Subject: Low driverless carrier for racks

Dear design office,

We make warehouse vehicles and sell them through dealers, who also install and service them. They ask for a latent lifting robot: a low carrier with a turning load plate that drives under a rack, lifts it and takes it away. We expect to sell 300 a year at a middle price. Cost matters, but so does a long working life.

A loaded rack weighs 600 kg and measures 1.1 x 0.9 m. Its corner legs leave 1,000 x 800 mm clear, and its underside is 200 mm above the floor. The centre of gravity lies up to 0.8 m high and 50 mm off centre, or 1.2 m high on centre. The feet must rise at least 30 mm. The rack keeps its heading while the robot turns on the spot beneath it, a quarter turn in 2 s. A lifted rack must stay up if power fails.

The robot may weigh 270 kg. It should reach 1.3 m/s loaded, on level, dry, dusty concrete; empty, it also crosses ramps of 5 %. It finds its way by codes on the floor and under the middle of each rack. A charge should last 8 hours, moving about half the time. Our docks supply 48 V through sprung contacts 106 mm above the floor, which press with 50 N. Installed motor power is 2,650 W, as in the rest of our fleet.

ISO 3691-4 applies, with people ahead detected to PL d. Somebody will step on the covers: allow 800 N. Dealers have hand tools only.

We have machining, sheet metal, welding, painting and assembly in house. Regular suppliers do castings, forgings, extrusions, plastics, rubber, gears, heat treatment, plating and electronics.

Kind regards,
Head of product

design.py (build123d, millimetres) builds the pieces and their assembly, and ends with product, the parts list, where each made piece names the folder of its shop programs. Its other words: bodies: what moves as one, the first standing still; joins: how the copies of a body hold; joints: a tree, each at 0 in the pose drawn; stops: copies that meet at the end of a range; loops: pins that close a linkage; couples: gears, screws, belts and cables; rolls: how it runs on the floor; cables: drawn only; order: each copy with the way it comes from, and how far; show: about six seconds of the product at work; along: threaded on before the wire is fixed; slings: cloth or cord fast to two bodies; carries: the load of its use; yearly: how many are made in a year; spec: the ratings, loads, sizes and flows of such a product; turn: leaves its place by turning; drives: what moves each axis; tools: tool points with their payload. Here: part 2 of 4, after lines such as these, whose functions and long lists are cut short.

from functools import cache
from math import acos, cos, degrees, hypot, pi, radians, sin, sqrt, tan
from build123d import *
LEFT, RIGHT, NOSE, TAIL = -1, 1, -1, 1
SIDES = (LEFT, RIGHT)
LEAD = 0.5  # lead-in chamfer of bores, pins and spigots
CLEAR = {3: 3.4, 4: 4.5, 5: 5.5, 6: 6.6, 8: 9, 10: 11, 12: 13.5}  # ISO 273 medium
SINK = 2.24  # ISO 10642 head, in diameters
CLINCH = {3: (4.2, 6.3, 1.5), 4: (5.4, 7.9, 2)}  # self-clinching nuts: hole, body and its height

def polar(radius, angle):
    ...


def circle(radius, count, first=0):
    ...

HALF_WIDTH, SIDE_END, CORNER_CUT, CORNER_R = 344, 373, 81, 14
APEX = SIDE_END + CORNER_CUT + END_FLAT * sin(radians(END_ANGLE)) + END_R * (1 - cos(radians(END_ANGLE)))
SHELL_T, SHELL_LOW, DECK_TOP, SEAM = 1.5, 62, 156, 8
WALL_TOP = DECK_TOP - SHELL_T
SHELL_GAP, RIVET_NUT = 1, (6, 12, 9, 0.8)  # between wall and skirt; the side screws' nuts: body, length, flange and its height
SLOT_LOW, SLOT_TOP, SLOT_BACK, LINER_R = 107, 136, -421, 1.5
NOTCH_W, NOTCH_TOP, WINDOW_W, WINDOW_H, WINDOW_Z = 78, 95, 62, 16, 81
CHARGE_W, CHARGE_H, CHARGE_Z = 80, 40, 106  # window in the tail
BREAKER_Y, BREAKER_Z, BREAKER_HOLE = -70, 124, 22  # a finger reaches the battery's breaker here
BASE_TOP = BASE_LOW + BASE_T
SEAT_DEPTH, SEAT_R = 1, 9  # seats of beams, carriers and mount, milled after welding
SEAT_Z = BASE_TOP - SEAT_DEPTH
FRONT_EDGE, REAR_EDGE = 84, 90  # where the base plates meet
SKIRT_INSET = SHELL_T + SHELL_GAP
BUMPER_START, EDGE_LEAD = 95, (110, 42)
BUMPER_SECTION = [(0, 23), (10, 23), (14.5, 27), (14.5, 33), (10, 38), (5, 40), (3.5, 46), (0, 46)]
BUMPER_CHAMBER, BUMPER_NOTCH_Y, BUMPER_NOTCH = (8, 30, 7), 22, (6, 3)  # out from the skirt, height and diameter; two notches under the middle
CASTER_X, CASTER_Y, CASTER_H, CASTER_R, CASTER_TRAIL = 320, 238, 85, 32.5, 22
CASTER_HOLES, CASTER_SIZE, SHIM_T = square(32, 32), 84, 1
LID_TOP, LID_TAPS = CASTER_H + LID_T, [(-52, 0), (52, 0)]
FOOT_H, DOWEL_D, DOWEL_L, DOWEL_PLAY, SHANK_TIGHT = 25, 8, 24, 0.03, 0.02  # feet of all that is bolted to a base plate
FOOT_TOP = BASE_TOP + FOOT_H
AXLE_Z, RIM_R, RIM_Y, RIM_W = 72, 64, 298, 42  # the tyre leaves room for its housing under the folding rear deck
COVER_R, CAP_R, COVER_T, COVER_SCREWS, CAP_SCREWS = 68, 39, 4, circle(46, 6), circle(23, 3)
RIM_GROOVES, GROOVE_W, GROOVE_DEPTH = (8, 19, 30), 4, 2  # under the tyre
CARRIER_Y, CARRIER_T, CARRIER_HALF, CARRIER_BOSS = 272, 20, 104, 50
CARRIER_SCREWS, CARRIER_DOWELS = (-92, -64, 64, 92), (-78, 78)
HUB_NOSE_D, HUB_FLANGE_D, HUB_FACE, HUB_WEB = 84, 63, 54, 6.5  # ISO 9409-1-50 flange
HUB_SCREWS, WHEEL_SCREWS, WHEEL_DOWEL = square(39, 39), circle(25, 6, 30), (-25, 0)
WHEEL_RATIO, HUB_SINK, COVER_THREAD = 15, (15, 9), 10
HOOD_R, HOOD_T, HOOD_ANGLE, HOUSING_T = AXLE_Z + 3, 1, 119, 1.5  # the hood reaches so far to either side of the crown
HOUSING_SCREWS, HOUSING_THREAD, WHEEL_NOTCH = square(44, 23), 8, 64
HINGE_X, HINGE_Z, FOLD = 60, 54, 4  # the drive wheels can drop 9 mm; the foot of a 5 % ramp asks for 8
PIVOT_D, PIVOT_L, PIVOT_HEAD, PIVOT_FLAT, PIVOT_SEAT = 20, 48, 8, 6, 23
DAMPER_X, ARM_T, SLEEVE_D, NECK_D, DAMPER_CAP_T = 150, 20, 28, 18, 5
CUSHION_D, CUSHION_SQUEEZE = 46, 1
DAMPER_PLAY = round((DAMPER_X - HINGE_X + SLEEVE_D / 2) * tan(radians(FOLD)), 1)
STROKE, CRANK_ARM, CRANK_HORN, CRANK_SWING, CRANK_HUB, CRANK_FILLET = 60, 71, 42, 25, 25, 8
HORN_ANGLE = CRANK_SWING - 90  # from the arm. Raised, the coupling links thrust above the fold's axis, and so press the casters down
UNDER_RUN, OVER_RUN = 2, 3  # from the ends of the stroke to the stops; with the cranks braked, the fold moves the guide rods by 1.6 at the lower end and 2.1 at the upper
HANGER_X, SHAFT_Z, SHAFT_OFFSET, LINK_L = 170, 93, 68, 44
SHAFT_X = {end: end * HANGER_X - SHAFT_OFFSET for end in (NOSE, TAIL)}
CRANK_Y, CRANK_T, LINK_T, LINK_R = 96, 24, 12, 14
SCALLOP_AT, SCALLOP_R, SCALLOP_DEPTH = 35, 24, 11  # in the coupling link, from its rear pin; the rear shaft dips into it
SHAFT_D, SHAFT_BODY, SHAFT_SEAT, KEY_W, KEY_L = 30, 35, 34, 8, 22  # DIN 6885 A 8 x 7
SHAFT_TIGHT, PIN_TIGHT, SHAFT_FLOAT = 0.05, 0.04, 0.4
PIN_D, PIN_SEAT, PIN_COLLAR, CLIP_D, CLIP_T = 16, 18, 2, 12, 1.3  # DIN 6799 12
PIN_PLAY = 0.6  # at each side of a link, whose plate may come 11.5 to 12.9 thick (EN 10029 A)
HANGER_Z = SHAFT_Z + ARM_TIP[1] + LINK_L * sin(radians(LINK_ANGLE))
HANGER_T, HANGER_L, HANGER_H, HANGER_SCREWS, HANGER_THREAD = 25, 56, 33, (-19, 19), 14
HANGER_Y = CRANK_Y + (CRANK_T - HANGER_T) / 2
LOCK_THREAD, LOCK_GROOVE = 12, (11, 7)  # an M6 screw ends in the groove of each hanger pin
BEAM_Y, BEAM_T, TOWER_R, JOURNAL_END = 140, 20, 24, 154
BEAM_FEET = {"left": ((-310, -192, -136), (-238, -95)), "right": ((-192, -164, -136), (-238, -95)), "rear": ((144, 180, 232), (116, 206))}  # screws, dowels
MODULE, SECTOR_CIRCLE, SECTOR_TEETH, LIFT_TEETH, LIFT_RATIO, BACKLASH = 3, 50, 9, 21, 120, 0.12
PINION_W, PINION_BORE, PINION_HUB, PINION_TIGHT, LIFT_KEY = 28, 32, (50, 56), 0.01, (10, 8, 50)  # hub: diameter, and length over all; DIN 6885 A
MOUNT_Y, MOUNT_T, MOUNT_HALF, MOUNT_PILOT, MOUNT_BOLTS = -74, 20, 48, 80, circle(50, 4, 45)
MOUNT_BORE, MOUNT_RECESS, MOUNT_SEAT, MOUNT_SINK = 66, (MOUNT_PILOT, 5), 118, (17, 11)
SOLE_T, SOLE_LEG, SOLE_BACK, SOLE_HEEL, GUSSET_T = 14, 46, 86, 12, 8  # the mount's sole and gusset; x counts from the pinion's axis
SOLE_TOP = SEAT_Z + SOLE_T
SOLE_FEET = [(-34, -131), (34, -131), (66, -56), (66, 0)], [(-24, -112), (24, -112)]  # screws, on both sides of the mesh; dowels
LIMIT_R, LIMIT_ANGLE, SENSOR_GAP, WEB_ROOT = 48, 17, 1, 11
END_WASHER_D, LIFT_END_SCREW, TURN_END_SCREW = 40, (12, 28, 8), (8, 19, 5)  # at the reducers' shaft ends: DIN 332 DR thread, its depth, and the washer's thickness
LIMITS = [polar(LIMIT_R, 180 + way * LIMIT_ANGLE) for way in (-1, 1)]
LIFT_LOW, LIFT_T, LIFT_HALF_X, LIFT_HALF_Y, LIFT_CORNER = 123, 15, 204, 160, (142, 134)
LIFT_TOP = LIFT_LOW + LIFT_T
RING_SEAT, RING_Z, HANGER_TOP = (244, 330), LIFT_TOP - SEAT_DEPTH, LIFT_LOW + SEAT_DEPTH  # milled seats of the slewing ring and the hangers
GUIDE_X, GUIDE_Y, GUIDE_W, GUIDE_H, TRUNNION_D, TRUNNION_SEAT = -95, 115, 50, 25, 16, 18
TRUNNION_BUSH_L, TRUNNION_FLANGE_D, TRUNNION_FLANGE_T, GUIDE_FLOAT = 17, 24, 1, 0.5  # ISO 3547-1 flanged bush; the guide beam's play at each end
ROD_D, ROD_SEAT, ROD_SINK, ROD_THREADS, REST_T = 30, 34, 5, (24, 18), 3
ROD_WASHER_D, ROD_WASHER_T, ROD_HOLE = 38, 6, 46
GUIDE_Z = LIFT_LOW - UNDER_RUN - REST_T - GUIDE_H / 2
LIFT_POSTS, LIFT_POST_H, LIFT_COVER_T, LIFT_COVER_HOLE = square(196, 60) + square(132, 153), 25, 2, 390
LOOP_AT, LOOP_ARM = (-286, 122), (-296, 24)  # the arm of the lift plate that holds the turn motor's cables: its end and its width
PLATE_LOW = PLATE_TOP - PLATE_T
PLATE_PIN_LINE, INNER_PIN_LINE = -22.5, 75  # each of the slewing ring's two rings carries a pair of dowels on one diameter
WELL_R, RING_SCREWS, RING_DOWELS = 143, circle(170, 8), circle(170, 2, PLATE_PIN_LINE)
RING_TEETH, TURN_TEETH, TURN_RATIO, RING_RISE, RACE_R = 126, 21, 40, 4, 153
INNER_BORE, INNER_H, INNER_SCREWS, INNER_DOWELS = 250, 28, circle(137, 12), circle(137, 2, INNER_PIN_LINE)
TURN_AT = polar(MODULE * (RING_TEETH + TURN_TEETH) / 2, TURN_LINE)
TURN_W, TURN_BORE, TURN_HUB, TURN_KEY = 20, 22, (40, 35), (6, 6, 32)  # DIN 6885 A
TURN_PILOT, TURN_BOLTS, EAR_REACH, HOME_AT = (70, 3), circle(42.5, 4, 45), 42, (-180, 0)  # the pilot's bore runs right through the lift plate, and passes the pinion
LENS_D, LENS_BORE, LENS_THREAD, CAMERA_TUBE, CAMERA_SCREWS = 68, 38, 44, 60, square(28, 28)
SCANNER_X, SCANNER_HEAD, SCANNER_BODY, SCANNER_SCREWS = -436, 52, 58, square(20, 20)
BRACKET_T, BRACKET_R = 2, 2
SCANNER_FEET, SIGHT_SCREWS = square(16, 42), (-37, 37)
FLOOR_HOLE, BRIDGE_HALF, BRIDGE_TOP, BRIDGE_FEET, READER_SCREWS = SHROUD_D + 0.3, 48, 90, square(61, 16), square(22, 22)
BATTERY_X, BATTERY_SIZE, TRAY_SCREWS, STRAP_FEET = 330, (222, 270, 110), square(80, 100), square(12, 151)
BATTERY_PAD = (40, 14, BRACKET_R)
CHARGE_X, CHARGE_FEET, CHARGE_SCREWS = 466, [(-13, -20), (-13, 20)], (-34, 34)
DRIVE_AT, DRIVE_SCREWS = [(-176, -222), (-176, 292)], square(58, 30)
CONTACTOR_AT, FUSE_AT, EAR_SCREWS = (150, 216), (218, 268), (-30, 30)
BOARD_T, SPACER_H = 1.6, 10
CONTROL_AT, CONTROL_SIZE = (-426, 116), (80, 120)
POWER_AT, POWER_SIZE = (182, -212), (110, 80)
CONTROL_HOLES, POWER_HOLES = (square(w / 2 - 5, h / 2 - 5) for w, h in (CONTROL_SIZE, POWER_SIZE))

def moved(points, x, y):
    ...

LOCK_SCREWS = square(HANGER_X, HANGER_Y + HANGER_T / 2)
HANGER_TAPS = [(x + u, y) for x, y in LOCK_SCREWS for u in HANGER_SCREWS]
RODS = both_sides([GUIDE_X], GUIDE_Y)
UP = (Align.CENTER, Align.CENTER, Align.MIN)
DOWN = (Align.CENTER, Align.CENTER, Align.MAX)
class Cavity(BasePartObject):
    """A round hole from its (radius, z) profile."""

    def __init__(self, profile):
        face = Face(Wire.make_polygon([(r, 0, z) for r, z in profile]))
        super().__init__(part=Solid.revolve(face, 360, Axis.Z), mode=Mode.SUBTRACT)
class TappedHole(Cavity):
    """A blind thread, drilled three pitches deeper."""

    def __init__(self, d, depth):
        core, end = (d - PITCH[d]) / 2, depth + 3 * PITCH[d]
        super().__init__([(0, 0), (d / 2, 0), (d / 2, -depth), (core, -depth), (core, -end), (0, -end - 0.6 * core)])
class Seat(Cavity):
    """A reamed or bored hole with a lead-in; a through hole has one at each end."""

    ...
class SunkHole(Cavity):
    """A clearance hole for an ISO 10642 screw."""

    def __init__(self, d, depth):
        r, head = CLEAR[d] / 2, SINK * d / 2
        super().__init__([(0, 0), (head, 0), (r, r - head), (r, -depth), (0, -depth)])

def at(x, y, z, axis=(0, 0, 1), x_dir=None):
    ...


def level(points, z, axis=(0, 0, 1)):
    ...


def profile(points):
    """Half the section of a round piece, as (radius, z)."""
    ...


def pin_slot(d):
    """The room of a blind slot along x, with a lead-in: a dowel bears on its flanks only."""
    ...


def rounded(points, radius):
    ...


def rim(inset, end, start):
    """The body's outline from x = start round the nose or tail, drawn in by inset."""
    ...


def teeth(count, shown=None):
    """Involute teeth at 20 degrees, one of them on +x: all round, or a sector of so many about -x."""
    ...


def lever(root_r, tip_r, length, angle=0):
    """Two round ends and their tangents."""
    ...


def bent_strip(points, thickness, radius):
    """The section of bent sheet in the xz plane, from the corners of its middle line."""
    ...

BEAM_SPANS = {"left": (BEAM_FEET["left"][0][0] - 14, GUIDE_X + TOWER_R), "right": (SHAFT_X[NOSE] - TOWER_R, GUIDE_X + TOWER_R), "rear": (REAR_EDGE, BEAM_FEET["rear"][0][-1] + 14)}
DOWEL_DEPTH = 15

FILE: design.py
def foot_holes(screws, dowels, y, thickness):
    """Screw holes through the feet of an upright plate that stands at y, and blind holes in its lower edge that slide over a round and a diamond pin."""
    with BuildPart() as holes:
        with Locations([at(x, y, thickness / 2, (0, 1, 0)) for x in screws]):
            Cylinder(CLEAR[10] / 2, FOOT_TOP - SEAT_Z, align=UP)
        with Locations([at(x, y, thickness / 2, (0, 1, 0)) for x in dowels]):
            Cylinder((DOWEL_D + DOWEL_PLAY) / 2, DOWEL_DEPTH, align=UP)
            Cone(DOWEL_D / 2 + LEAD, DOWEL_D / 2, LEAD, align=UP)
    return holes.part


def carrier_outline():
    low, top, dip = SEAT_Z - AXLE_Z, FOOT_TOP - AXLE_Z, -CARRIER_BOSS - 3
    half = [(CARRIER_BOSS, dip), (CARRIER_BOSS, low), (CARRIER_HALF, low), (CARRIER_HALF, top), (CARRIER_BOSS + 2, top), (CARRIER_BOSS + 2, CARRIER_BOSS + 2)]
    return rounded(half + [(-x, y) for x, y in reversed(half)], 1.5)


def make_wheel_carrier():
    with BuildPart() as carrier:
        extrude(carrier_outline(), CARRIER_T, dir=(0, 0, 1))
        with Locations((0, 0, CARRIER_T)):
            Seat(HUB_NOSE_D, CARRIER_T)
        with Locations(level(HUB_SCREWS, CARRIER_T)):
            CounterBoreHole(CLEAR[8] / 2, HUB_SINK[0] / 2, HUB_SINK[1])
        with Locations(level(HOUSING_SCREWS, CARRIER_T)):
            TappedHole(4, HOUSING_THREAD)
        add(foot_holes(CARRIER_SCREWS, CARRIER_DOWELS, SEAT_Z - AXLE_Z, CARRIER_T), mode=Mode.SUBTRACT)
    return carrier.part


def make_housing_wall():
    """Lies on the wheel carrier, and shuts the wheel's room toward the lift"""
    r = HOOD_R + HOOD_T
    with BuildPart() as wall:
        with BuildSketch():
            Circle(r)
            Circle(HUB_NOSE_D / 2 + 0.5, mode=Mode.SUBTRACT)
            with Locations((0, BASE_TOP + 0.5 - AXLE_Z)):
                Rectangle(2 * r, r, align=(Align.CENTER, Align.MAX), mode=Mode.SUBTRACT)
            with Locations(HOUSING_SCREWS):
                Circle(CLEAR[4] / 2, mode=Mode.SUBTRACT)
        extrude(amount=HOUSING_T)
    return wall.part


HOOD_W = RIM_Y + RIM_W - CARRIER_Y - CARRIER_T - HOUSING_T


def make_wheel_hood():
    """Runs round the tyre from base plate to base plate: it keeps spray off the electrics, and a finger in the decks' seam off the tread"""
    section = profile([(HOOD_R, 0), (HOOD_R + HOOD_T, 0), (HOOD_R + HOOD_T, HOOD_W), (HOOD_R, HOOD_W)])
    with BuildPart() as hood:
        revolve(section.rotate(Axis.Z, 90 - HOOD_ANGLE), Axis.Z, 2 * HOOD_ANGLE)
    return hood.part


ARM_HOLES = [(x - DAMPER_X, 0) for x in CARRIER_SCREWS[2:]]


def make_damper_arm():
    """Its edge at +y is flush with the carrier, beside the wheel housing; the left one lies upside down."""
    start = CARRIER_BOSS + 4.5 - DAMPER_X
    with BuildPart() as arm:
        with BuildSketch():
            Circle(CUSHION_D / 2)
            with Locations((0, CARRIER_T / 2 - 0.5)):
                Rectangle(-start, CARRIER_T + 6, align=(Align.MAX, Align.MAX))
            Circle(NECK_D / 2 + 2.5, mode=Mode.SUBTRACT)
            with Locations(ARM_HOLES):
                Circle(CLEAR[10] / 2, mode=Mode.SUBTRACT)
        extrude(amount=ARM_T)
    return arm.part


POST_SHOULDER, POST_H = FOOT_H - DAMPER_PLAY, FOOT_H + ARM_T + DAMPER_PLAY
POST_PROFILE = [(SLEEVE_D / 2, 0), (SLEEVE_D / 2, POST_SHOULDER), (NECK_D / 2, POST_SHOULDER), (NECK_D / 2, POST_H - LEAD), (NECK_D / 2 - LEAD, POST_H)]
DAMPER_CAP_PROFILE = [(SLEEVE_D / 2, -POST_SHOULDER), (SLEEVE_D / 2, 0), (CUSHION_D / 2, 0), (CUSHION_D / 2, DAMPER_CAP_T - LEAD), (CUSHION_D / 2 - LEAD, DAMPER_CAP_T)]


def sleeve(outside, bore):
    with BuildPart() as piece:
        revolve(profile([(bore / 2, outside[0][1]), *outside, (bore / 2, outside[-1][1])]), Axis.Z)
    return piece.part


def make_damper_post():
    """Its shoulder ends the fold one way, the cap's nose the other."""
    return sleeve(POST_PROFILE, CLEAR[10])


def make_damper_cap():
    return sleeve(DAMPER_CAP_PROFILE, CLEAR[10])


def make_cushion():
    """Cellular polyurethane, 0.1 MPa at a quarter's squeeze: at the foot of a 5 % ramp the empty robot keeps 740 of its 875 N on the drive wheels. Drawn at its free length."""
    return sleeve([(CUSHION_D / 2, 0), (CUSHION_D / 2, FOOT_H + CUSHION_SQUEEZE)], SLEEVE_D + 1)


POST_AF, POST_L, POST_STUD, POST_THREAD = 12, WALL_TOP - BASE_TOP, 13, 10
NOSE_POST_L = SLOT_LOW - SHELL_T - BASE_TOP
STUD_PROFILE = [(3.1, 0), (3.1, -2.5), (4, -2.5), (4, 1 - POST_STUD), (3, -POST_STUD)]  # M8 with its relief


def stud_post(length):
    with BuildPart() as post:
        with BuildSketch():
            RegularPolygon(POST_AF / 2, 6, major_radius=False)
        extrude(amount=length)
        revolve(profile([(0, 0), *STUD_PROFILE, (0, -POST_STUD)]), Axis.Z)
    return post.part


def make_deck_post():
    with BuildPart() as post:
        add(stud_post(POST_L))
        with Locations((0, 0, POST_L)):
            TappedHole(4, POST_THREAD)
    return post.part


def make_nose_post():
    """The scanner slot's floor rests on it, close to the slot's back wall."""
    return stud_post(NOSE_POST_L)


RIM_FACE = CARRIER_Y + HUB_FACE - RIM_Y
RIM_BACK = [(HUB_NOSE_D / 2 + 3 + LEAD, 0), (HUB_NOSE_D / 2 + 3, LEAD), (HUB_NOSE_D / 2 + 3, RIM_FACE - 4), (HUB_FLANGE_D / 2 + LEAD, RIM_FACE - 4), (HUB_FLANGE_D / 2, RIM_FACE - 4 + LEAD), (HUB_FLANGE_D / 2, RIM_FACE), (12, RIM_FACE)]
RIM_FRONT = [(CAP_R + 2.7, RIM_W), (CAP_R + 2.7, RIM_W - 1), (32, RIM_W - 1), (32, RIM_FACE + HUB_WEB), (12, RIM_FACE + HUB_WEB)]


RIM_BED = [point for z in RIM_GROOVES for point in ((RIM_R, z), (RIM_R - GROOVE_DEPTH, z), (RIM_R - GROOVE_DEPTH, z + GROOVE_W), (RIM_R, z + GROOVE_W))]


def make_wheel_rim():
    """The tyre's bed is grooved against side force, and knurled against torque."""
    with BuildPart() as wheel:
        revolve(profile([(RIM_R, 0), *RIM_BED, (RIM_R, RIM_W), *RIM_FRONT, *reversed(RIM_BACK)]), Axis.Z)
        with Locations(level(WHEEL_SCREWS, RIM_FACE + HUB_WEB)):
            Hole(CLEAR[6] / 2, HUB_WEB)
        with Locations((*WHEEL_DOWEL, RIM_FACE + HUB_WEB)):
            Seat(6, HUB_WEB, through=False)
        with Locations(level(CAP_SCREWS, RIM_FACE + HUB_WEB)):
            Hole(3 / 2, HUB_WEB)
        with Locations(level(COVER_SCREWS, RIM_W)):
            TappedHole(4, COVER_THREAD)
    return wheel.part


TREAD = [(AXLE_Z - 3, 0.5), (AXLE_Z, 4), (AXLE_Z, RIM_W - 11), (AXLE_Z - 2, RIM_W - 6), (COVER_R - 1, RIM_W - 0.5)]


def make_tyre():
    with BuildPart() as tyre:
        revolve(profile([(RIM_R, TREAD[0][1]), *TREAD, (RIM_R, TREAD[-1][1]), *reversed(RIM_BED)]), Axis.Z)
    return tyre.part


# ---------------------------------------------------------------- lift

def beam_outline(kind):
    low, land, top = SEAT_Z, FOOT_TOP, SHAFT_Z + TOWER_R
    first, last = BEAM_SPANS[kind]
    x = SHAFT_X[TAIL if kind == "rear" else NOSE]
    tower = [(x + TOWER_R + 6, land), (x + TOWER_R, top - 10), (x + TOWER_R - 10, top), (x - TOWER_R + 10, top), (x - TOWER_R, top - 10)]
    if kind == "rear":
        eye = 17
        nose = [(HINGE_X + 8, HINGE_Z + eye + 6), (HINGE_X - 8, HINGE_Z + eye), (HINGE_X - eye, HINGE_Z + 8), (HINGE_X - eye, HINGE_Z - 8), (HINGE_X - 8, HINGE_Z - eye), (REAR_EDGE - 5, HINGE_Z - eye)]
        return rounded([(first, low), (last, low), (last, land), *tower, *nose], 4)
    guide = [(last, top - 10), (last - 10, top + 2), (GUIDE_X - TOWER_R + 10, top + 2), (GUIDE_X - TOWER_R, top - 10), (GUIDE_X - TOWER_R - 3, land)]
    if kind == "left":
        tower[3:] = [(x - LIMIT_R - 10, top), (x - LIMIT_R - 10, land), (first, land)]
    return rounded([(first, low), (last, low), *guide, *tower], 4)


BEAM_BORES = {"rear": [(SHAFT_X[TAIL], SHAFT_Z, SHAFT_SEAT), (HINGE_X, HINGE_Z, PIVOT_SEAT)], **dict.fromkeys(("left", "right"), [(SHAFT_X[NOSE], SHAFT_Z, SHAFT_SEAT), (GUIDE_X, GUIDE_Z, TRUNNION_SEAT)])}


def beam(kind):
    """A frame beam, drawn in the robot's x and z. Both faces are milled: they set the end play of shafts and hinge."""
    with BuildPart() as plate:
        extrude(beam_outline(kind), BEAM_T, dir=(0, 0, 1))
        for x, z, d in BEAM_BORES[kind]:
            with Locations((x, z, BEAM_T)):
                Seat(d, BEAM_T)
        if kind == "left":
            with Locations(moved(LIMITS, SHAFT_X[NOSE], SHAFT_Z)):
                Hole(8 / 2)
        add(foot_holes(*BEAM_FEET[kind], SEAT_Z, BEAM_T), mode=Mode.SUBTRACT)
    return plate.part


def make_left_beam():
    return beam("left")


def make_right_beam():
    return beam("right")


def make_rear_beam():
    return beam("rear")


MOUNT_LOW, MOUNT_TOP, GUSSET_H = SOLE_TOP - SHAFT_Z, MOUNT_HALF + 2, 70
GUSSET_L = SOLE_HEEL - MOUNT_Y - SEAT_DEPTH


def mount_outline():
    return rounded([(-MOUNT_HALF, MOUNT_LOW), (SOLE_BACK, MOUNT_LOW), (SOLE_BACK, MOUNT_LOW + GUSSET_H + 4), (MOUNT_HALF, MOUNT_TOP), (-MOUNT_HALF, MOUNT_TOP)], 1.5)


def make_drive_mount():
    """Welded to its sole and gusset, then bored for the lift reducer: pilot 80, four M10 on a circle of 100. The reducer's own bearings carry the pinion."""
    with BuildPart() as mount:
        extrude(mount_outline(), MOUNT_T, dir=(0, 0, 1))
        Cylinder(MOUNT_SEAT / 2, SEAT_DEPTH, align=UP, mode=Mode.SUBTRACT)
        with Locations((0, 0, MOUNT_T)):
            Seat(MOUNT_BORE, MOUNT_T)
        with Locations(at(0, 0, SEAT_DEPTH, (0, 0, -1))):
            Seat(*MOUNT_RECESS, through=False)
        with Locations(level(MOUNT_BOLTS, MOUNT_T)):
            CounterBoreHole(CLEAR[10] / 2, MOUNT_SINK[0] / 2, MOUNT_SINK[1])
    return mount.part


def sole_outline():
    """A toe under the pinion, which the sector just clears, and a leg beside the reducer."""
    toe, lane = 0.5 - BEAM_Y, (-CRANK_OUT - 2, MOUNT_Y - MOUNT_T)
    return rounded([(-MOUNT_HALF, MOUNT_Y - 1), (-MOUNT_HALF, toe), (SOLE_LEG - 1, toe), (SOLE_LEG - 1, lane[0]), (SOLE_LEG - 5, lane[0]), (SOLE_LEG - 5, lane[1]),
                    (SOLE_BACK, lane[1]), (SOLE_BACK, SOLE_HEEL), (SOLE_LEG, SOLE_HEEL), (SOLE_LEG, MOUNT_Y - 1)], 1.5)


def make_mount_sole():
    """The teeth lift it between its two middle screws."""
    with BuildPart() as sole:
        extrude(sole_outline(), SOLE_T, dir=(0, 0, 1))
        with Locations(SOLE_FEET[0]):
            Hole(CLEAR[10] / 2)
        with Locations(level(SOLE_FEET[1], 0, (0, 0, -1))):
            Seat(DOWEL_D + DOWEL_PLAY, SOLE_T + 1, through=False)
    return sole.part


def make_mount_gusset():
    """With the sole's leg it stiffens the base plate under the lift drive."""
    with BuildPart() as gusset:
        with BuildSketch():
            Polygon((0, 0), (GUSSET_L, 0), (GUSSET_L, 10), (10, GUSSET_H), (0, GUSSET_H), align=None)
        extrude(amount=GUSSET_T)
    return gusset.part


SHAFT_END, CRANK_OUT, BEAM_OUT = JOURNAL_END, CRANK_Y + CRANK_T, BEAM_Y + BEAM_T
SHAFT_PROFILE = [(SHAFT_BODY / 2, CRANK_Y), ((SHAFT_D + SHAFT_TIGHT) / 2, CRANK_Y), ((SHAFT_D + SHAFT_TIGHT) / 2, CRANK_OUT - 1), (SHAFT_D / 2 - 0.025, CRANK_OUT), (SHAFT_D / 2 - 0.025, SHAFT_END - 1), (SHAFT_D / 2 - 1, SHAFT_END)]
KEY_FLOOR, KEY_ROOF = SHAFT_D / 2 - 4, SHAFT_D / 2 + 3.3


def make_lift_shaft():
    with BuildPart() as shaft:
        revolve(profile([(0, -SHAFT_END), *[(r, -z) for r, z in reversed(SHAFT_PROFILE)], *SHAFT_PROFILE, (0, SHAFT_END)]), Axis.Z)
        with BuildSketch(Plane.YZ.offset(KEY_FLOOR)):
            with Locations([(0, side * (CRANK_Y + CRANK_T / 2)) for side in SIDES]):
                SlotOverall(KEY_L, KEY_W, rotation=90)
        extrude(amount=KEY_W, mode=Mode.SUBTRACT)
    return shaft.part


SPACER_L, SPACER_BORE = BEAM_Y - 2 - SHAFT_FLOAT - CRANK_OUT, SHAFT_D + 0.1
SPACER_PROFILE = [(20 - LEAD, 0), (20, LEAD), (20, SPACER_L - LEAD), (20 - LEAD, SPACER_L)]


def make_shaft_spacer():
    return sleeve(SPACER_PROFILE, SPACER_BORE)


CRANK_PINS = [(CRANK_ARM, 0), polar(CRANK_HORN, HORN_ANGLE)]


def crank_outline():
    with BuildSketch() as outline:
        add(lever(CRANK_HUB, 16, CRANK_ARM))
        add(lever(CRANK_HUB, LINK_R + 1, CRANK_HORN, HORN_ANGLE))
        fillet(outline.vertices().sort_by_distance(polar(CRANK_HUB + 10, HORN_ANGLE / 2))[0], CRANK_FILLET)
    return outline.sketch


def crank(outline):
    """Both faces are milled: the cranks lie in the shaft's end play."""
    with BuildPart() as plate:
        extrude(outline, CRANK_T, dir=(0, 0, 1))
        with Locations((0, 0, CRANK_T)):
            Seat(SHAFT_D, CRANK_T)
        with Locations(level(CRANK_PINS, CRANK_T)):
            Seat(PIN_D, CRANK_T)
        Box(KEY_ROOF, KEY_W, CRANK_T, align=(Align.MIN, Align.CENTER, Align.MIN), mode=Mode.SUBTRACT)
    return plate.part


def make_crank():
    return crank(crank_outline())


def sector_web():
    root = MODULE * (SECTOR_CIRCLE / 2 - 1.25)
    x, y = polar(root, 180 - 180 * SECTOR_TEETH / SECTOR_CIRCLE)
    with BuildSketch() as web:
        add(crank_outline())
        Polygon((0, WEB_ROOT), (x, y), (x, -y), (0, -WEB_ROOT), align=None)
        fillet([web.vertices().sort_by_distance(polar(CRANK_HUB, 180 + way * 45))[0] for way in (-1, 1)], CRANK_FILLET)
    return web.sketch


def make_sector_crank():
    """Its web covers both limit sensors. One lets go some 3 mm before each end of the stroke and is wholly bare at that end; the last of the way is counted by the encoder."""
    with BuildSketch() as outline:
        add(sector_web())
        add(teeth(SECTOR_CIRCLE, SECTOR_TEETH))
    return crank(outline.sketch)


PIN_GROOVE = PIN_COLLAR + LINK_T + 2 * PIN_PLAY
PIN_SHANK, PIN_JOURNAL, PIN_END = (PIN_D + PIN_TIGHT) / 2, PIN_D / 2 - 0.02, PIN_GROOVE + 3.4
PIN_PROFILE = [(PIN_SHANK - LEAD, 1 - CRANK_T), (PIN_SHANK, 2 - CRANK_T), (PIN_SHANK, 0), (11, 0), (11, PIN_COLLAR), (PIN_JOURNAL, PIN_COLLAR), (PIN_JOURNAL, PIN_GROOVE), (CLIP_D / 2, PIN_GROOVE),
               (CLIP_D / 2, PIN_GROOVE + CLIP_T + 0.05), (PIN_JOURNAL, PIN_GROOVE + CLIP_T + 0.05), (PIN_JOURNAL, PIN_END - LEAD), (PIN_JOURNAL - LEAD, PIN_END)]


def make_link_pin():
    with BuildPart() as pin:
        revolve(profile([(0, 1 - CRANK_T), *PIN_PROFILE, (0, PIN_END)]), Axis.Z)
    return pin.part


LOCK_Z, HANGER_PIN_HEAD = HANGER_Y + HANGER_T / 2 - CRANK_OUT, PIN_COLLAR + PIN_PLAY + LINK_T + 1
HANGER_PIN_PROFILE = [(PIN_JOURNAL - 1, LOCK_Z - 8), (PIN_JOURNAL, LOCK_Z - 7), (PIN_JOURNAL, LOCK_Z - LOCK_GROOVE[1] / 2), (LOCK_GROOVE[0] / 2, LOCK_Z - LOCK_GROOVE[1] / 2), (LOCK_GROOVE[0] / 2, LOCK_Z + LOCK_GROOVE[1] / 2),
                      (PIN_JOURNAL, LOCK_Z + LOCK_GROOVE[1] / 2), (PIN_JOURNAL, HANGER_PIN_HEAD), (11, HANGER_PIN_HEAD), (11, HANGER_PIN_HEAD + 3 - LEAD), (11 - LEAD, HANGER_PIN_HEAD + 3)]


def make_hanger_pin():
    """Pushed in by hand through link and hanger once the lift plate lies on its rests; z = 0 is the cranks' outer face."""
    with BuildPart() as pin:
        revolve(profile([(0, HANGER_PIN_PROFILE[0][1]), *HANGER_PIN_PROFILE, (0, HANGER_PIN_PROFILE[-1][1])]), Axis.Z)
    return pin.part


def link(length):
    with BuildPart() as bar:
        with BuildSketch():
            with Locations((length / 2, 0)):
                SlotCenterToCenter(length, 2 * LINK_R)
        extrude(amount=LINK_T)
        with Locations((0, 0, LINK_T), (length, 0, LINK_T)):
            Seat(PIN_SEAT, LINK_T)
    return bar.part


def make_upper_link():
    return link(LINK_L)


def make_coupling_link():
    with BuildPart() as bar:
        add(link(2 * HANGER_X))
        with Locations((2 * HANGER_X - SCALLOP_AT, LINK_R - SCALLOP_DEPTH + SCALLOP_R)):
            Hole(SCALLOP_R)
    return bar.part


def hanger_outline():
    half = [(HANGER_L / 2, 0), (HANGER_L / 2, 11 - HANGER_H), (HANGER_L / 2 - 16, -HANGER_H)]
    return rounded(half + [(-x, y) for x, y in reversed(half)], 1.5)


def make_hanger():
    """The lift plate lies on its face y = 0."""
    with BuildPart() as block:
        extrude(hanger_outline(), HANGER_T, dir=(0, 0, 1))
        with Locations((0, HANGER_Z - HANGER_TOP, HANGER_T)):
            Seat(PIN_D, HANGER_T)
        with Locations([at(x, 0, HANGER_T / 2, (0, 1, 0)) for x in HANGER_SCREWS]):
            TappedHole(8, HANGER_THREAD)
        with Locations(at(0, 0, HANGER_T / 2, (0, 1, 0))):
            TappedHole(6, LOCK_THREAD)
    return block.part


GUIDE_HALF, TRUNNION_R = BEAM_Y - TRUNNION_FLANGE_T - GUIDE_FLOAT, TRUNNION_D / 2 - 0.02
TRUNNION = [(TRUNNION_R, GUIDE_HALF), (TRUNNION_R, JOURNAL_END - 1), (TRUNNION_R - 1, JOURNAL_END)]


def make_guide_beam():
    """It lies along z, and rocks on the trunnions at its ends; the rods run along y."""
    with BuildPart() as bar:
        Box(GUIDE_W, GUIDE_H, 2 * GUIDE_HALF)
        revolve(profile([(0, -JOURNAL_END), *[(r, -z) for r, z in reversed(TRUNNION)], *TRUNNION, (0, JOURNAL_END)]), Axis.Z)
        with Locations([at(0, GUIDE_H / 2, side * GUIDE_Y, (0, 1, 0)) for side in SIDES]):
            Seat(ROD_SEAT, GUIDE_H)
    return bar.part


ROD_L = UNDER_RUN + REST_T + GUIDE_H + STROKE + OVER_RUN
ROD_R, ROD_ROOT = ROD_D / 2 - 0.025, ROD_D / 2 + 0.015

ROD_PROFILE = [(ROD_R - 1, -ROD_L), (ROD_R, 1 - ROD_L), (ROD_R, -1), (ROD_ROOT, 0), (ROD_ROOT, ROD_SINK - LEAD), (ROD_ROOT - LEAD, ROD_SINK)]


def make_guide_rod():
    """Pressed into the lift plate at its full diameter and drawn home by an M12 screw: 63 MPa at the root under the turn drive's peak torque."""
    with BuildPart() as rod:
        revolve(profile([(0, -ROD_L), *ROD_PROFILE, (0, ROD_SINK)]), Axis.Z)
        with Locations((0, 0, ROD_SINK)):
            TappedHole(12, ROD_THREADS[0])
        with Locations(at(0, 0, -ROD_L, (0, 0, -1))):
            TappedHole(8, ROD_THREADS[1])
    return rod.part


def make_lift_rest():
    return sleeve([(GUIDE_W / 2 - 2.5, 0), (GUIDE_W / 2 - 2.5, REST_T)], ROD_D + 2)


def make_rod_washer():
    """Screwed under the rod, it meets the guide beam beyond the top of the stroke."""
    with BuildPart() as washer:
        Cylinder(ROD_WASHER_D / 2, ROD_WASHER_T, align=UP)
        with Locations((0, 0, ROD_WASHER_T)):
            SunkHole(8, ROD_WASHER_T)
    return washer.part


def lift_outline():
    """The corners are cut back, so that a hand reaches the hanger pins."""
    (x, y), (step_x, step_y), (arm_x, arm_w) = TURN_AT, LIFT_CORNER, LOOP_ARM
    left = [(-LIFT_HALF_X, -step_y), (-step_x, -step_y), (-step_x, -LIFT_HALF_Y)]
    back = [(-u, v) for u, v in reversed(left)] + [(-u, -v) for u, v in left]
    ear = [(x + EAR_REACH + 8, LIFT_HALF_Y), (x + EAR_REACH, y + EAR_REACH), (x - EAR_REACH, y + EAR_REACH), (-step_x, LIFT_HALF_Y)]
    arm = [(-step_x, step_y), (arm_x, step_y), (arm_x, step_y - arm_w), (-LIFT_HALF_X, step_y - arm_w)]
    return rounded(left + back + ear + arm, 6)


HANGER_SEAT = (HANGER_L + 2 * SEAT_R, HANGER_T + 3)


def make_lift_plate():
    """The slewing ring's seat is milled flat to 0.05; the plate lies on it while the hangers' seats and the rods' bores are cut."""
    with BuildPart() as plate:
        extrude(lift_outline(), LIFT_T, dir=(0, 0, 1))
        with BuildSketch(Plane.XY.offset(LIFT_T)):
            Circle(RING_SEAT[1] / 2)
            Circle(RING_SEAT[0] / 2, mode=Mode.SUBTRACT)
        extrude(amount=-SEAT_DEPTH, mode=Mode.SUBTRACT)
        with BuildSketch():
            with Locations(LOCK_SCREWS):
                RectangleRounded(*HANGER_SEAT, SEAT_R)
        extrude(amount=SEAT_DEPTH, mode=Mode.SUBTRACT)
        Hole(CAMERA_TUBE / 2 + 0.25)
        for d, depth, points in ((TURN_PILOT[0], LIFT_T + 1, [TURN_AT]), (ROD_D, ROD_SINK, RODS)):
            with Locations(level(points, 0, (0, 0, -1))):
                Seat(d, depth, through=False)
        with Locations(level(INNER_DOWELS, RING_Z - LIFT_LOW)):
            Seat(6 + DOWEL_PLAY, RING_Z - LIFT_LOW)
        add(at(*INNER_DOWELS[1], RING_Z - LIFT_LOW, x_dir=polar(1, INNER_PIN_LINE)) * pin_slot(6 + DOWEL_PLAY), mode=Mode.SUBTRACT)
        for d, points, top in ((12, RODS, RING_Z), (8, HANGER_TAPS, LIFT_TOP), (6, moved(TURN_BOLTS, *TURN_AT), LIFT_TOP)):
            with Locations(level(points, top - LIFT_LOW)):
                SunkHole(d, LIFT_T)
        for d, points in ((8, INNER_SCREWS + [HOME_AT]), (CLEAR[6], LOCK_SCREWS), (CLEAR[4], CAMERA_SCREWS)):
            with Locations(points):
                Hole(d / 2)
        with Locations(level(LIFT_POSTS, LIFT_T)):
            TappedHole(3, 8)
    return plate.part


KEYWAYS = {PINION_BORE: (LIFT_KEY[0], PINION_BORE / 2 + 3.3), TURN_BORE: (TURN_KEY[0], TURN_BORE / 2 + 2.8)}  # DIN 6885: width, and reach from the axis
KEY_FLOORS = {PINION_BORE: PINION_BORE / 2 - 5, TURN_BORE: TURN_BORE / 2 - 3.5}


def hub_profile(width, hub):
    return [(hub[0] / 2, width), (hub[0] / 2, hub[1] - LEAD), (hub[0] / 2 - LEAD, hub[1])]


def pinion(count, width, bore, hub):
    """An H7/k6 fit over the key. Warmed to 130 C, the bore is 0.025 or more wider and slides on by hand; washer and screw only retain it."""
    length = hub[1]
    with BuildPart() as gear:
        extrude(teeth(count), width, dir=(0, 0, 1))
        revolve(profile([(0, width), *hub_profile(width, hub), (0, length)]), Axis.Z)
        with Locations((0, 0, length)):
            Seat(bore, length)
        Box(KEYWAYS[bore][1], KEYWAYS[bore][0], length, align=(Align.MIN, Align.CENTER, Align.MIN), mode=Mode.SUBTRACT)
    return gear.part


def make_lift_pinion():
    return pinion(LIFT_TEETH, PINION_W, PINION_BORE, PINION_HUB)


def make_turn_pinion():
    """Its hub reaches down into the lift plate; the key's flank bears 56 MPa at rated and 112 at peak torque."""
    return pinion(TURN_TEETH, TURN_W, TURN_BORE, TURN_HUB)


def end_washer(d, _, thickness):
    with BuildPart() as washer:
        Cylinder(END_WASHER_D / 2, thickness, align=UP)
        with Locations((0, 0, thickness)):
            SunkHole(d, thickness)
    return washer.part


def make_pinion_washer():
    return end_washer(*TURN_END_SCREW)


def make_lift_washer():
    return end_washer(*LIFT_END_SCREW)


# ---------------------------------------------------------------- brackets and boards

def hat(half, top, foot, width):
    """A bridge of sheet over x = -half to half, standing on z = 0."""
    m = BRACKET_T / 2
    right = [(half + m, top - m), (half + m, m), (foot, m)]
    return extrude(bent_strip([(-x, z) for x, z in reversed(right)] + right, BRACKET_T, BRACKET_R), width / 2, both=True, mode=Mode.PRIVATE)


def make_camera_bridge():
    with BuildPart() as bridge:
        add(hat(BRIDGE_HALF, BRIDGE_TOP - BASE_TOP, BRIDGE_FEET[-1][0] + 8, 60))
        with Locations(BRIDGE_FEET):
            Hole(CLEAR[5] / 2)
        with Locations(READER_SCREWS):
            Hole(CLEAR[4] / 2)
    return bridge.part


def make_battery_strap():
    with BuildPart() as strap:
        add(hat(BATTERY_SIZE[1] / 2 + BRACKET_R, BATTERY_SIZE[2] + 2 * BRACKET_T, STRAP_FEET[-1][1] + 9, 44))
        with Locations([(y, x) for x, y in STRAP_FEET]):
            Hole(CLEAR[5] / 2)
    return strap.part


def make_battery_tray():
    x, m = BATTERY_SIZE[0] / 2 + BRACKET_R + BRACKET_T / 2, BRACKET_T / 2
    with BuildPart() as tray:
        extrude(bent_strip([(-x, 22), (-x, m), (x, m), (x, 22)], BRACKET_T, BRACKET_R), BATTERY_SIZE[1] / 2, both=True)
        with Locations(level(TRAY_SCREWS, BRACKET_T)):
            SunkHole(3, BRACKET_T)
    return tray.part


SIGHT_X = -SCANNER_BODY / 2 - BRACKET_R - BRACKET_T


def make_scanner_bracket():
    """The scanner stands on it, and its upright carries the obstacle sensor."""
    m = BRACKET_T / 2
    with BuildPart() as bracket:
        extrude(bent_strip([(SIGHT_X + m, WINDOW_Z - BASE_TOP + 10), (SIGHT_X + m, m), (SCANNER_BODY / 2, m)], BRACKET_T, BRACKET_R), 51, both=True)
        with Locations(SCANNER_FEET):
            Hole(CLEAR[5] / 2)
        with Locations(level(SCANNER_SCREWS, 0, (0, 0, -1))):
            SunkHole(3, BRACKET_T)
        with Locations([at(SIGHT_X, y, WINDOW_Z - BASE_TOP, (-1, 0, 0)) for y in SIGHT_SCREWS]):
            Hole(CLINCH[3][0] / 2, 4)
    return bracket.part


def make_charge_bracket():
    m = BRACKET_T / 2
    with BuildPart() as bracket:
        extrude(bent_strip([(-m, CHARGE_Z - BASE_TOP + 12), (-m, m), (CHARGE_FEET[0][0] - 7, m)], BRACKET_T, BRACKET_R), 45, both=True)
        with Locations(CHARGE_FEET):
            Hole(CLEAR[5] / 2)
        with Locations([at(0, y, CHARGE_Z - BASE_TOP, (1, 0, 0)) for y in CHARGE_SCREWS]):
            Hole(CLINCH[4][0] / 2, 4)
    return bracket.part


def board(size, holes):
    with BuildPart() as laminate:
        with BuildSketch():
            Rectangle(*size)
            with Locations(holes):
                Circle(3.2 / 2, mode=Mode.SUBTRACT)
        extrude(amount=BOARD_T)
    return laminate.part


def make_control_board():
    return board(CONTROL_SIZE, CONTROL_HOLES)


def make_power_board():
    return board(POWER_SIZE, POWER_HOLES)


# ---------------------------------------------------------------- standard parts

def turned(points):
    with BuildPart() as piece:
        revolve(profile(points), Axis.Z)
    return piece.part


def ring(bore, outside, low, high):
    return sleeve([(outside / 2, low), (outside / 2, high)], bore)


def screw(d, length, head, socket):
    with BuildPart() as piece:
        revolve(profile([(0, -length), (d / 2 - 0.1 * d, -length), (d / 2, 0.1 * d - length), *head, (0, head[-1][1])]), Axis.Z)
        with BuildSketch(Plane.XY.offset(head[-1][1])):
            RegularPolygon(socket / 2, 6, major_radius=False)
        extrude(amount=-0.4 * d, mode=Mode.SUBTRACT)
    return piece.part


@cache
def cap_screw(d, length):
    head, socket = {3: (5.5, 2.5), 4: (7, 3), 5: (8.5, 4), 6: (10, 5), 8: (13, 6), 10: (16, 8)}[d]
    return screw(d, length, [(d / 2, 0), (head / 2, 0), (head / 2, d)], socket)


@cache
def button_screw(d, length):
    head, socket = {3: (5.7, 2), 4: (7.6, 2.5), 5: (9.5, 3), 8: (14, 5)}[d]
    return screw(d, length, [(d / 2, 0), (head / 2, 0), (head / 2, 0.08 * d), (0.4 * head, 0.33 * d), (0.25 * head, 0.55 * d)], socket)


@cache
def sunk_screw(d, length):
    return screw(d, length, [(d / 2, (1 - SINK) * d / 2), (SINK * d / 2, 0)], {3: 2, 4: 2.5, 5: 3, 6: 4, 8: 5, 12: 8}[d])


@cache
def nut(d, flats, height):
    with BuildPart() as piece:
        with BuildSketch():
            RegularPolygon(flats / 2, 6, major_radius=False)
            Circle(d / 2, mode=Mode.SUBTRACT)
        extrude(amount=height)
    return piece.part


@cache
def clinch_nut(d):
    shank, body, height = CLINCH[d]
    return sleeve([(shank / 2, -0.9), (shank / 2, 0), (body / 2, 0), (body / 2, height)], d)


@cache
def dowel(d, length):
    return turned([(0, 0), (0.4 * d, 0), (d / 2, 0.1 * d), (d / 2, length - 0.1 * d), (0.4 * d, length), (0, length)])


def diamond(d, length, play=0):
    """A dowel whose upper half is relieved toward +x and -x, and is smaller by play; the lower half is a p6 shank."""
    x, y = 3 * d / 8, 3 * d / 4
    with BuildPart() as pin:
        add(dowel(d - play, length))
        add(dowel(d + SHANK_TIGHT, length / 2))
        with BuildSketch(Plane.XY.offset(length / 2 - 1)):
            Circle(d)
            Polygon((x, 0), (0, y), (-x, 0), (0, -y), align=None, mode=Mode.SUBTRACT)
        extrude(amount=length, mode=Mode.SUBTRACT)
    return pin.part


def make_diamond_pin():
    """Pressed into the base plate, and relieved toward the round pin of the same foot."""
    return diamond(DOWEL_D, DOWEL_L)


def make_wheel_dowel():
    """Pressed flush into the rim, and relieved toward the axle: the flange's pilot centres the wheel, and the pin only clocks it"""
    return diamond(6, 12, DOWEL_PLAY)


def make_rivet_nut():
    """Its flange is the pad that the shell's wall lies on; drawn without the bulge that setting gives it"""
    body, length, flange, height = RIVET_NUT
    return sleeve([(body / 2, height - length), (body / 2, 0), (flange / 2, 0), (flange / 2 - height, height)], 4)


def make_blanking_plug():
    """Pushed into the base plate from below, under a guide rod."""
    r = ROD_HOLE / 2
    return turned([(0, -1.5), (r + 1, -1.5), (r + 2, 0), (r + 0.1, 0), (r + 0.1, 5), (r - 0.5, 6), (r - 1.2, 6), (r - 1.2, 0), (0, 0)])


@cache
def key(width, height, length):
    """DIN 6885 A, lying along z on the floor of its keyway at x = 0."""
    with BuildPart() as piece:
        with BuildSketch(Plane.YZ):
            SlotOverall(length, width, rotation=90)
        extrude(amount=height)
    return piece.part


@cache
def bush(bore, outside, length, flange=0, flange_t=0):
    """A wrapped bronze bush with a PTFE lining; it reaches from z = 0 down, and a flange lies above."""
    collar = [(flange / 2, 0), (flange / 2, flange_t)] if flange else []
    return sleeve([(outside / 2 - 0.3, -length), (outside / 2, 1 - length), (outside / 2, 0), *collar], bore)


def make_clip():
    with BuildPart() as clip:
        Cylinder(11.5, CLIP_T, align=UP)
        Hole(CLIP_D / 2)
        Box(12, 10.4, 4, align=(Align.MIN, Align.CENTER, Align.CENTER), mode=Mode.SUBTRACT)
    return clip.part


@cache
def spacer(height):
    with BuildPart() as post:
        with BuildSketch():
            RegularPolygon(5.5 / 2, 6, major_radius=False)
        extrude(amount=height)
        Cylinder(1.5, 6, align=DOWN)
        with Locations((0, 0, height)):
            Hole(1.5, 7)
    return post.part


# ---------------------------------------------------------------- bought drives

# Servo motors: flange, bolt circle, lengths of stator, brake and encoder, shaft
LARGE_SERVO, SMALL_SERVO, SUN_L = (80, 90, 85, 30, 20, 19), (60, 70, 68, 26, 16, 14), 22
PLUG_H, PLUG_Z = 14, (-30, -46)  # the box with the power and the encoder socket


def servo_section(servo):
    size, bolts = servo[:2]
    with BuildSketch() as section:
        RectangleRounded(size, size, 4)
        with Locations(circle(bolts / 2 + 6, 4, 45)):
            Circle(12, mode=Mode.SUBTRACT)
    return section.sketch


@cache
def servo_stator(servo):
    size, bolts, length, _, _, shaft = servo
    with BuildPart() as case:
        extrude(servo_section(servo), -length)
        with BuildSketch():
            RectangleRounded(size, size, 4)
        extrude(amount=-8)
        with Locations(level(circle(bolts / 2, 4, 45), -8)):
            Cylinder(size / 18, size / 14, align=DOWN)
        with Locations((0, size / 2, sum(PLUG_Z) / 2)):
            Box(36, PLUG_H, 34, align=(Align.CENTER, Align.MIN, Align.CENTER))
        Hole(shaft / 2 + 0.03)
        with Locations((0, 0, -length / 2)):
            Cylinder(0.28 * size + 0.5, length - 26, mode=Mode.SUBTRACT)
    return case.part


@cache
def servo_rotor(servo):
    """Shaft, magnet stack, brake disc and the reducer's sun wheel."""
    size, _, length, brake, _, shaft = servo
    r, core, disc, end = shaft / 2, 0.28 * size, 0.33 * size, -length - brake - 8
    return turned([(0, end), (r, end), (r, -length - 9), (disc, -length - 9), (disc, -length - 4), (r, -length - 4), (r, 14 - length), (core, 14 - length), (core, -14), (r, -14), (r, 5), (6, 5), (6, SUN_L), (0, SUN_L)])


@cache
def servo_brake(servo):
    size, _, length, brake, _, shaft = servo
    with BuildPart() as case:
        extrude(servo_section(servo).moved(Pos(0, 0, -length)), -brake)
        Hole(shaft / 2 + 0.5, length + brake)
        with Locations((0, 0, -length - 6.5)):
            Cylinder(0.33 * size + 1, 5.6, mode=Mode.SUBTRACT)
    return case.part


@cache
def servo_encoder(servo):
    size, _, length, brake, depth, shaft = servo
    top, r = -length - brake, 0.4 * size
    return turned([(0, top - depth), (r - 3, top - depth), (r, top - depth + 3), (r, top), (shaft / 2 + 0.5, top), (shaft / 2 + 0.5, top - 9), (0, top - 9)])


HUB_BACK, HUB_BEARING, HUB_BEARING_Z, HUB_THREAD = -16, (50, 72, 15), (19, 27), 11  # tapered roller bearings 32910, back to back against a rib of the housing
HUB_FOOT, HUB_SEAL_Z = HUB_BEARING_Z[0] - HUB_BEARING[2], HUB_BEARING_Z[1] + HUB_BEARING[2]


def roller_ring(outer):
    """Cone or cup of a wheel bearing, from the cup's back face at z = 0; the cup includes the rollers."""
    bore, outside, width = HUB_BEARING
    race = lambda z: bore / 2 + 2.5 + z / 5
    if not outer:
        return sleeve([(race(0), 0), (race(width), width)], bore)
    return turned([(race(1) + 0.05, 1), (outside / 2 - 3, 1), (outside / 2 - 3, 0), (outside / 2, 0), (outside / 2, width - 3), (race(width - 3) + 0.05, width - 3)])


def make_wheel_reducer():
    """z = 0 is the face that lies on the wheel carrier."""
    near, far = HUB_BEARING_Z
    with BuildPart() as case:
        with BuildSketch():
            RectangleRounded(100, 100, 6)
        extrude(amount=HUB_BACK)
        revolve(profile([(0, 0), (HUB_NOSE_D / 2 - 0.02, 0), (HUB_NOSE_D / 2 - 0.02, 47), (HUB_NOSE_D / 2 - 1, 48), (0, 48)]), Axis.Z)
        Cavity([(0, HUB_BACK), (10, HUB_BACK), (10, -10), (32, -10), (32, HUB_FOOT), (36, HUB_FOOT), (36, near), (33, near), (33, far), (36, far), (36, 48), (0, 48)])
        with Locations(HUB_SCREWS):
            Hole(8 / 2)
    return case.part


def make_wheel_flange():
    with BuildPart() as output:
        r = HUB_FLANGE_D / 2 - 0.015
        revolve(profile([(0, 7), (6.5, 7), (6.5, -8), (28, -8), (28, HUB_FOOT), (25, HUB_FOOT), (25, HUB_SEAL_Z), (r, HUB_SEAL_Z), (r, HUB_FACE - LEAD), (r - LEAD, HUB_FACE), (0, HUB_FACE)]), Axis.Z)
        with Locations(level(WHEEL_SCREWS, HUB_FACE)):
            Hole(6 / 2, HUB_THREAD)
        with Locations((*WHEEL_DOWEL, HUB_FACE)):
            Hole(6 / 2, 6)
    return output.part


REDUCER_BACK, REDUCER_COLLAR = -105, MOUNT_T + 0.5
LIFT_KEY_Z, LIFT_TIP = REDUCER_COLLAR + PINION_HUB[1] / 2, REDUCER_COLLAR + PINION_HUB[1] - 0.5


def make_lift_reducer():
    with BuildPart() as case:
        r = MOUNT_PILOT / 2 - 0.02
        revolve(profile([(0, -90), (55.5, -90), (57.5, -88), (57.5, -2), (55.5, 0), (r, 0), (r, 3.5), (r - LEAD, 4), (0, 4)]), Axis.Z)
        with BuildSketch(Plane.XY.offset(-90)):
            RectangleRounded(80, 80, 4)
        extrude(amount=REDUCER_BACK + 90)
        Cavity([(0, REDUCER_BACK), (10, REDUCER_BACK), (10, -88), (42, -88), (42, -28), (20.03, -28), (20.03, 4), (0, 4)])
        with Locations(MOUNT_BOLTS):
            Hole(10 / 2, 20)
    return case.part


def make_lift_output():
    with BuildPart() as output:
        r = (PINION_BORE + PINION_TIGHT) / 2
        revolve(profile([(0, -82), (6.5, -82), (6.5, -87), (40, -87), (40, -29), (20, -29), (20, REDUCER_COLLAR), (r, REDUCER_COLLAR), (r, LIFT_TIP - 1), (r - 1, LIFT_TIP), (0, LIFT_TIP)]), Axis.Z)
        with Locations((0, 0, LIFT_TIP)):
            Hole(LIFT_END_SCREW[0] / 2, LIFT_END_SCREW[1])
        with Locations((KEY_FLOORS[PINION_BORE], 0, LIFT_KEY_Z)):
            add(key(*LIFT_KEY), mode=Mode.SUBTRACT)
    return output.part


TURN_BOX, TURN_INPUT, TURN_END = 76, (-53, 0, -38), RING_Z - LIFT_LOW + RING_RISE + TURN_W
TURN_COLLAR, TURN_KEY_Z, TURN_TIP = TURN_END - TURN_HUB[1], TURN_END - TURN_HUB[1] / 2, TURN_END - 0.5


def make_turn_reducer():
    with BuildPart() as case:
        with BuildSketch():
            RectangleRounded(TURN_BOX, TURN_BOX, 5)
        extrude(amount=-TURN_BOX)
        Cylinder(TURN_PILOT[0] / 2 - 0.02, TURN_PILOT[1] - 0.5, align=UP)
        with Locations(TURN_INPUT):
            Box(20, 60, 60, align=(Align.MIN, Align.CENTER, Align.CENTER))
        with Locations(at(*TURN_INPUT, (-1, 0, 0))):
            Hole(7.5, 26)
        Cavity([(0, -66), (15.03, -66), (15.03, -47), (32, -47), (32, -29), (15.03, -29), (15.03, 3), (0, 3)])
        with Locations(TURN_BOLTS):
            Hole(6 / 2, 14)
    return case.part


def make_turn_output():
    with BuildPart() as output:
        r = (TURN_BORE + PINION_TIGHT) / 2
        revolve(profile([(0, -65), (15, -65), (15, -46), (30, -46), (30, -30), (15, -30), (15, TURN_COLLAR), (r, TURN_COLLAR), (r, TURN_TIP - LEAD), (r - LEAD, TURN_TIP), (0, TURN_TIP)]), Axis.Z)
        with Locations((KEY_FLOORS[TURN_BORE], 0, TURN_KEY_Z)):
            add(key(*TURN_KEY), mode=Mode.SUBTRACT)
        with Locations((0, 0, TURN_TIP)):
            Hole(TURN_END_SCREW[0] / 2, TURN_END_SCREW[1])
    return output.part


RING_H, RACE_Z = PLATE_LOW - RING_Z, 16


def race(clear):
    r = RACE_R + clear
    return [(r, RACE_Z - 4 - clear), (r + 4, RACE_Z), (r, RACE_Z + 4 + clear)]


def make_inner_ring():
    with BuildPart() as inner:
        revolve(profile([(INNER_BORE / 2, 0), (RACE_R, 0), *race(0), (RACE_R, INNER_H), (INNER_BORE / 2, INNER_H)]), Axis.Z)
        with Locations(level(INNER_SCREWS, INNER_H)):
            CounterBoreHole(CLEAR[8] / 2, 7.5, 9)
        with Locations(level(INNER_DOWELS, 0, (0, 0, -1))):
            Hole(6 / 2, 10)
    return inner.part


def make_outer_ring():
    """The pocket in its underside is the home sensor's mark."""
    with BuildPart() as outer:
        extrude(teeth(RING_TEETH).moved(Pos(0, 0, RING_RISE)), TURN_W + 2, dir=(0, 0, 1))
        with Locations((0, 0, RING_RISE)):
            Cylinder(182, RING_H - RING_RISE, align=UP)
        Cavity([(0, 0), (RACE_R + 0.05, 0), *race(0.05), (RACE_R + 0.05, RING_H), (0, RING_H)])
        with Locations(level(RING_SCREWS, RING_H)):
            Hole(8 / 2, 18)
        with Locations(level(RING_DOWELS, RING_H)):
            Hole(5 / 2, 10)
        with Locations(at(HOME_AT[0] + 2, 0, RING_RISE, (0, 0, -1))):
            Hole(6, 4)
    return outer.part


def make_caster_plate():
    with BuildPart() as plate:
        with BuildSketch(Plane.XY.offset(CASTER_H - SHIM_T)):
            RectangleRounded(CASTER_SIZE, CASTER_SIZE, 8)
        extrude(amount=-7)
        with Locations((0, 0, 69)):
            Cylinder(35, 8, align=UP)
        Cavity([(0, 69), (20.05, 69), (20.05, 73), (28.05, 73), (28.05, 79.1), (0, 79.1)])
        with Locations(level(CASTER_HOLES, CASTER_H)):
            Hole(8 / 2)
    return plate.part


def make_caster_fork():
    with BuildPart() as fork:
        revolve(profile([(0, 66), (33, 66), (33, 68.9), (20, 68.9), (20, 73.05), (28, 73.05), (28, 79), (0, 79)]), Axis.Z)
        with BuildSketch(Plane.XZ):
            Polygon((-26, 66), (CASTER_TRAIL - 12, CASTER_R - 12), (CASTER_TRAIL + 12, CASTER_R - 12), (CASTER_TRAIL + 14, CASTER_R), (30, 66), align=None)
            with Locations((CASTER_TRAIL, CASTER_R)):
                Circle(6.03, mode=Mode.SUBTRACT)
        extrude(amount=6, both=True)
    return fork.part


def make_caster_wheels():
    half = [(6, 6.2), (12, 6.2), (12, 7), (CASTER_R - 2, 7), (CASTER_R, 9), (CASTER_R, 27), (CASTER_R - 2, 29), (24, 29), (23, 26), (0, 26)]
    return turned([(r, -z) for r, z in reversed(half)] + half)


# ---------------------------------------------------------------- bought electrics

def make_safety_edge():
    """One piece serves nose and tail; it is drawn for the tail."""
    face, (out, z, chamber) = HALF_WIDTH - SKIRT_INSET, BUMPER_CHAMBER
    with BuildPart() as edge:
        with BuildSketch(Plane.YZ.offset(BUMPER_START)):
            Polygon(*moved(BUMPER_SECTION, face, 0), align=None)
            with Locations((face + out, z)):
                Circle(chamber / 2, mode=Mode.SUBTRACT)
        sweep(path=rim(SKIRT_INSET, TAIL, BUMPER_START))
        with Locations([(APEX, side * BUMPER_NOTCH_Y, BUMPER_SECTION[0][1]) for side in SIDES]):
            Box(30, BUMPER_NOTCH[0], 2 * BUMPER_NOTCH[1], mode=Mode.SUBTRACT)
    return edge.part


def boxed(size, ears=(), ear_hole=CLEAR[4], ear_t=4, ribs=0):
    """A case that stands on z = 0, on a flange with holes, with cooling ribs along its sides."""
    length, width, height = size
    with BuildPart() as case:
        with BuildSketch():
            RectangleRounded(length, width, 3)
        extrude(amount=height)
        if ribs:
            with Locations((0, 0, 8)), GridLocations(length / (ribs + 1), width, ribs, 2):
                Box(4, 10, height, align=UP, mode=Mode.SUBTRACT)
        if ears:
            with BuildSketch():
                RectangleRounded(2 * max(x for x, _ in ears) + 10, 2 * max(y for _, y in ears) + 20, 3)
                with Locations(ears):
                    Circle(ear_hole / 2, mode=Mode.SUBTRACT)
            extrude(amount=ear_t)
    return case.part


def with_sockets(case, sockets):
    """Sockets as (x, y, z, length, width, height), each about its middle."""
    with BuildPart() as unit:
        add(case)
        for *place, length, width, height in sockets:
            with Locations(tuple(place)):
                Box(length, width, height)
    return unit.part


def make_servo_drive():
    return with_sockets(boxed((104, 84, 38), DRIVE_SCREWS, ribs=9), [(0, y, 41, 92, 14, 6) for y in (-24, 0, 24)])


def make_computer():
    return with_sockets(boxed((92, 84, 34), LID_TAPS, ribs=8), [(x, 0, 18, 4, 70, 12) for x in (-46, 46)])


def make_safety_relay():
    return with_sockets(boxed((92, 68, 40), LID_TAPS), [(x, 0, 22, 4, 60, 12) for x in (-46, 46)])


def make_converter():
    return with_sockets(boxed((92, 72, 30), LID_TAPS, ribs=8), [(-46, 0, 19, 4, 56, 12)])


def make_speaker():
    with BuildPart() as speaker:
        add(boxed((60, 60, 26), LID_TAPS))
        Cavity([(0, 20), (8, 20), (25, 26), (0, 26)])
    return speaker.part


EARS = [(x, 0) for x in EAR_SCREWS]


def make_contactor():
    return with_sockets(boxed((46, 44, 50), EARS), [(x, 0, 55, 16, 30, 10) for x in (-13, 13)] + [(0, 22, 16, 20, 4, 12)])


def make_fuse_holder():
    return with_sockets(boxed((48, 26, 24), EARS), [(x, 0, 27, 12, 16, 6) for x in (-16, 16)])


BATTERY_PLUG = (-80, 0, 74)


def make_battery():
    half = BATTERY_SIZE[1] / 2
    x, _, z = BATTERY_PLUG
    breaker = [(BATTERY_SIZE[0] / 2 + out / 2, BREAKER_Y, BREAKER_Z - BASE_TOP - BRACKET_T, out, size, size) for out, size in ((40, 30), (43, 14))]
    return with_sockets(boxed(BATTERY_SIZE), [(x, half, z, 48, 12, 30), (x, -half, z, 40, 12, 20), (88, half, z, 30, 12, 20), *breaker])


def make_battery_pad():
    with BuildPart() as pad:
        Box(*BATTERY_PAD, align=UP)
    return pad.part


def make_charge_block():
    """Two plated copper pads face out of the tail; z points outward."""
    return with_sockets(boxed((56, 38, 20), [(y, 0) for y in CHARGE_SCREWS]), [(x, 0, 20, 20, 30, 2) for x in (-14, 14)])


def make_scanner():
    top = SLOT_LOW - 3 - BASE_TOP - BRACKET_T
    with BuildPart() as scanner:
        add(boxed((SCANNER_BODY, SCANNER_BODY, top)))
        revolve(profile([(0, top), (SCANNER_HEAD / 2, top), (SCANNER_HEAD / 2, top + 8), (SCANNER_HEAD / 2 - 5, top + 29), (0, top + 29)]), Axis.Z)
        with Locations(level(SCANNER_SCREWS, 0, (0, 0, -1))):
            Hole(3 / 2, 8)
    return scanner.part
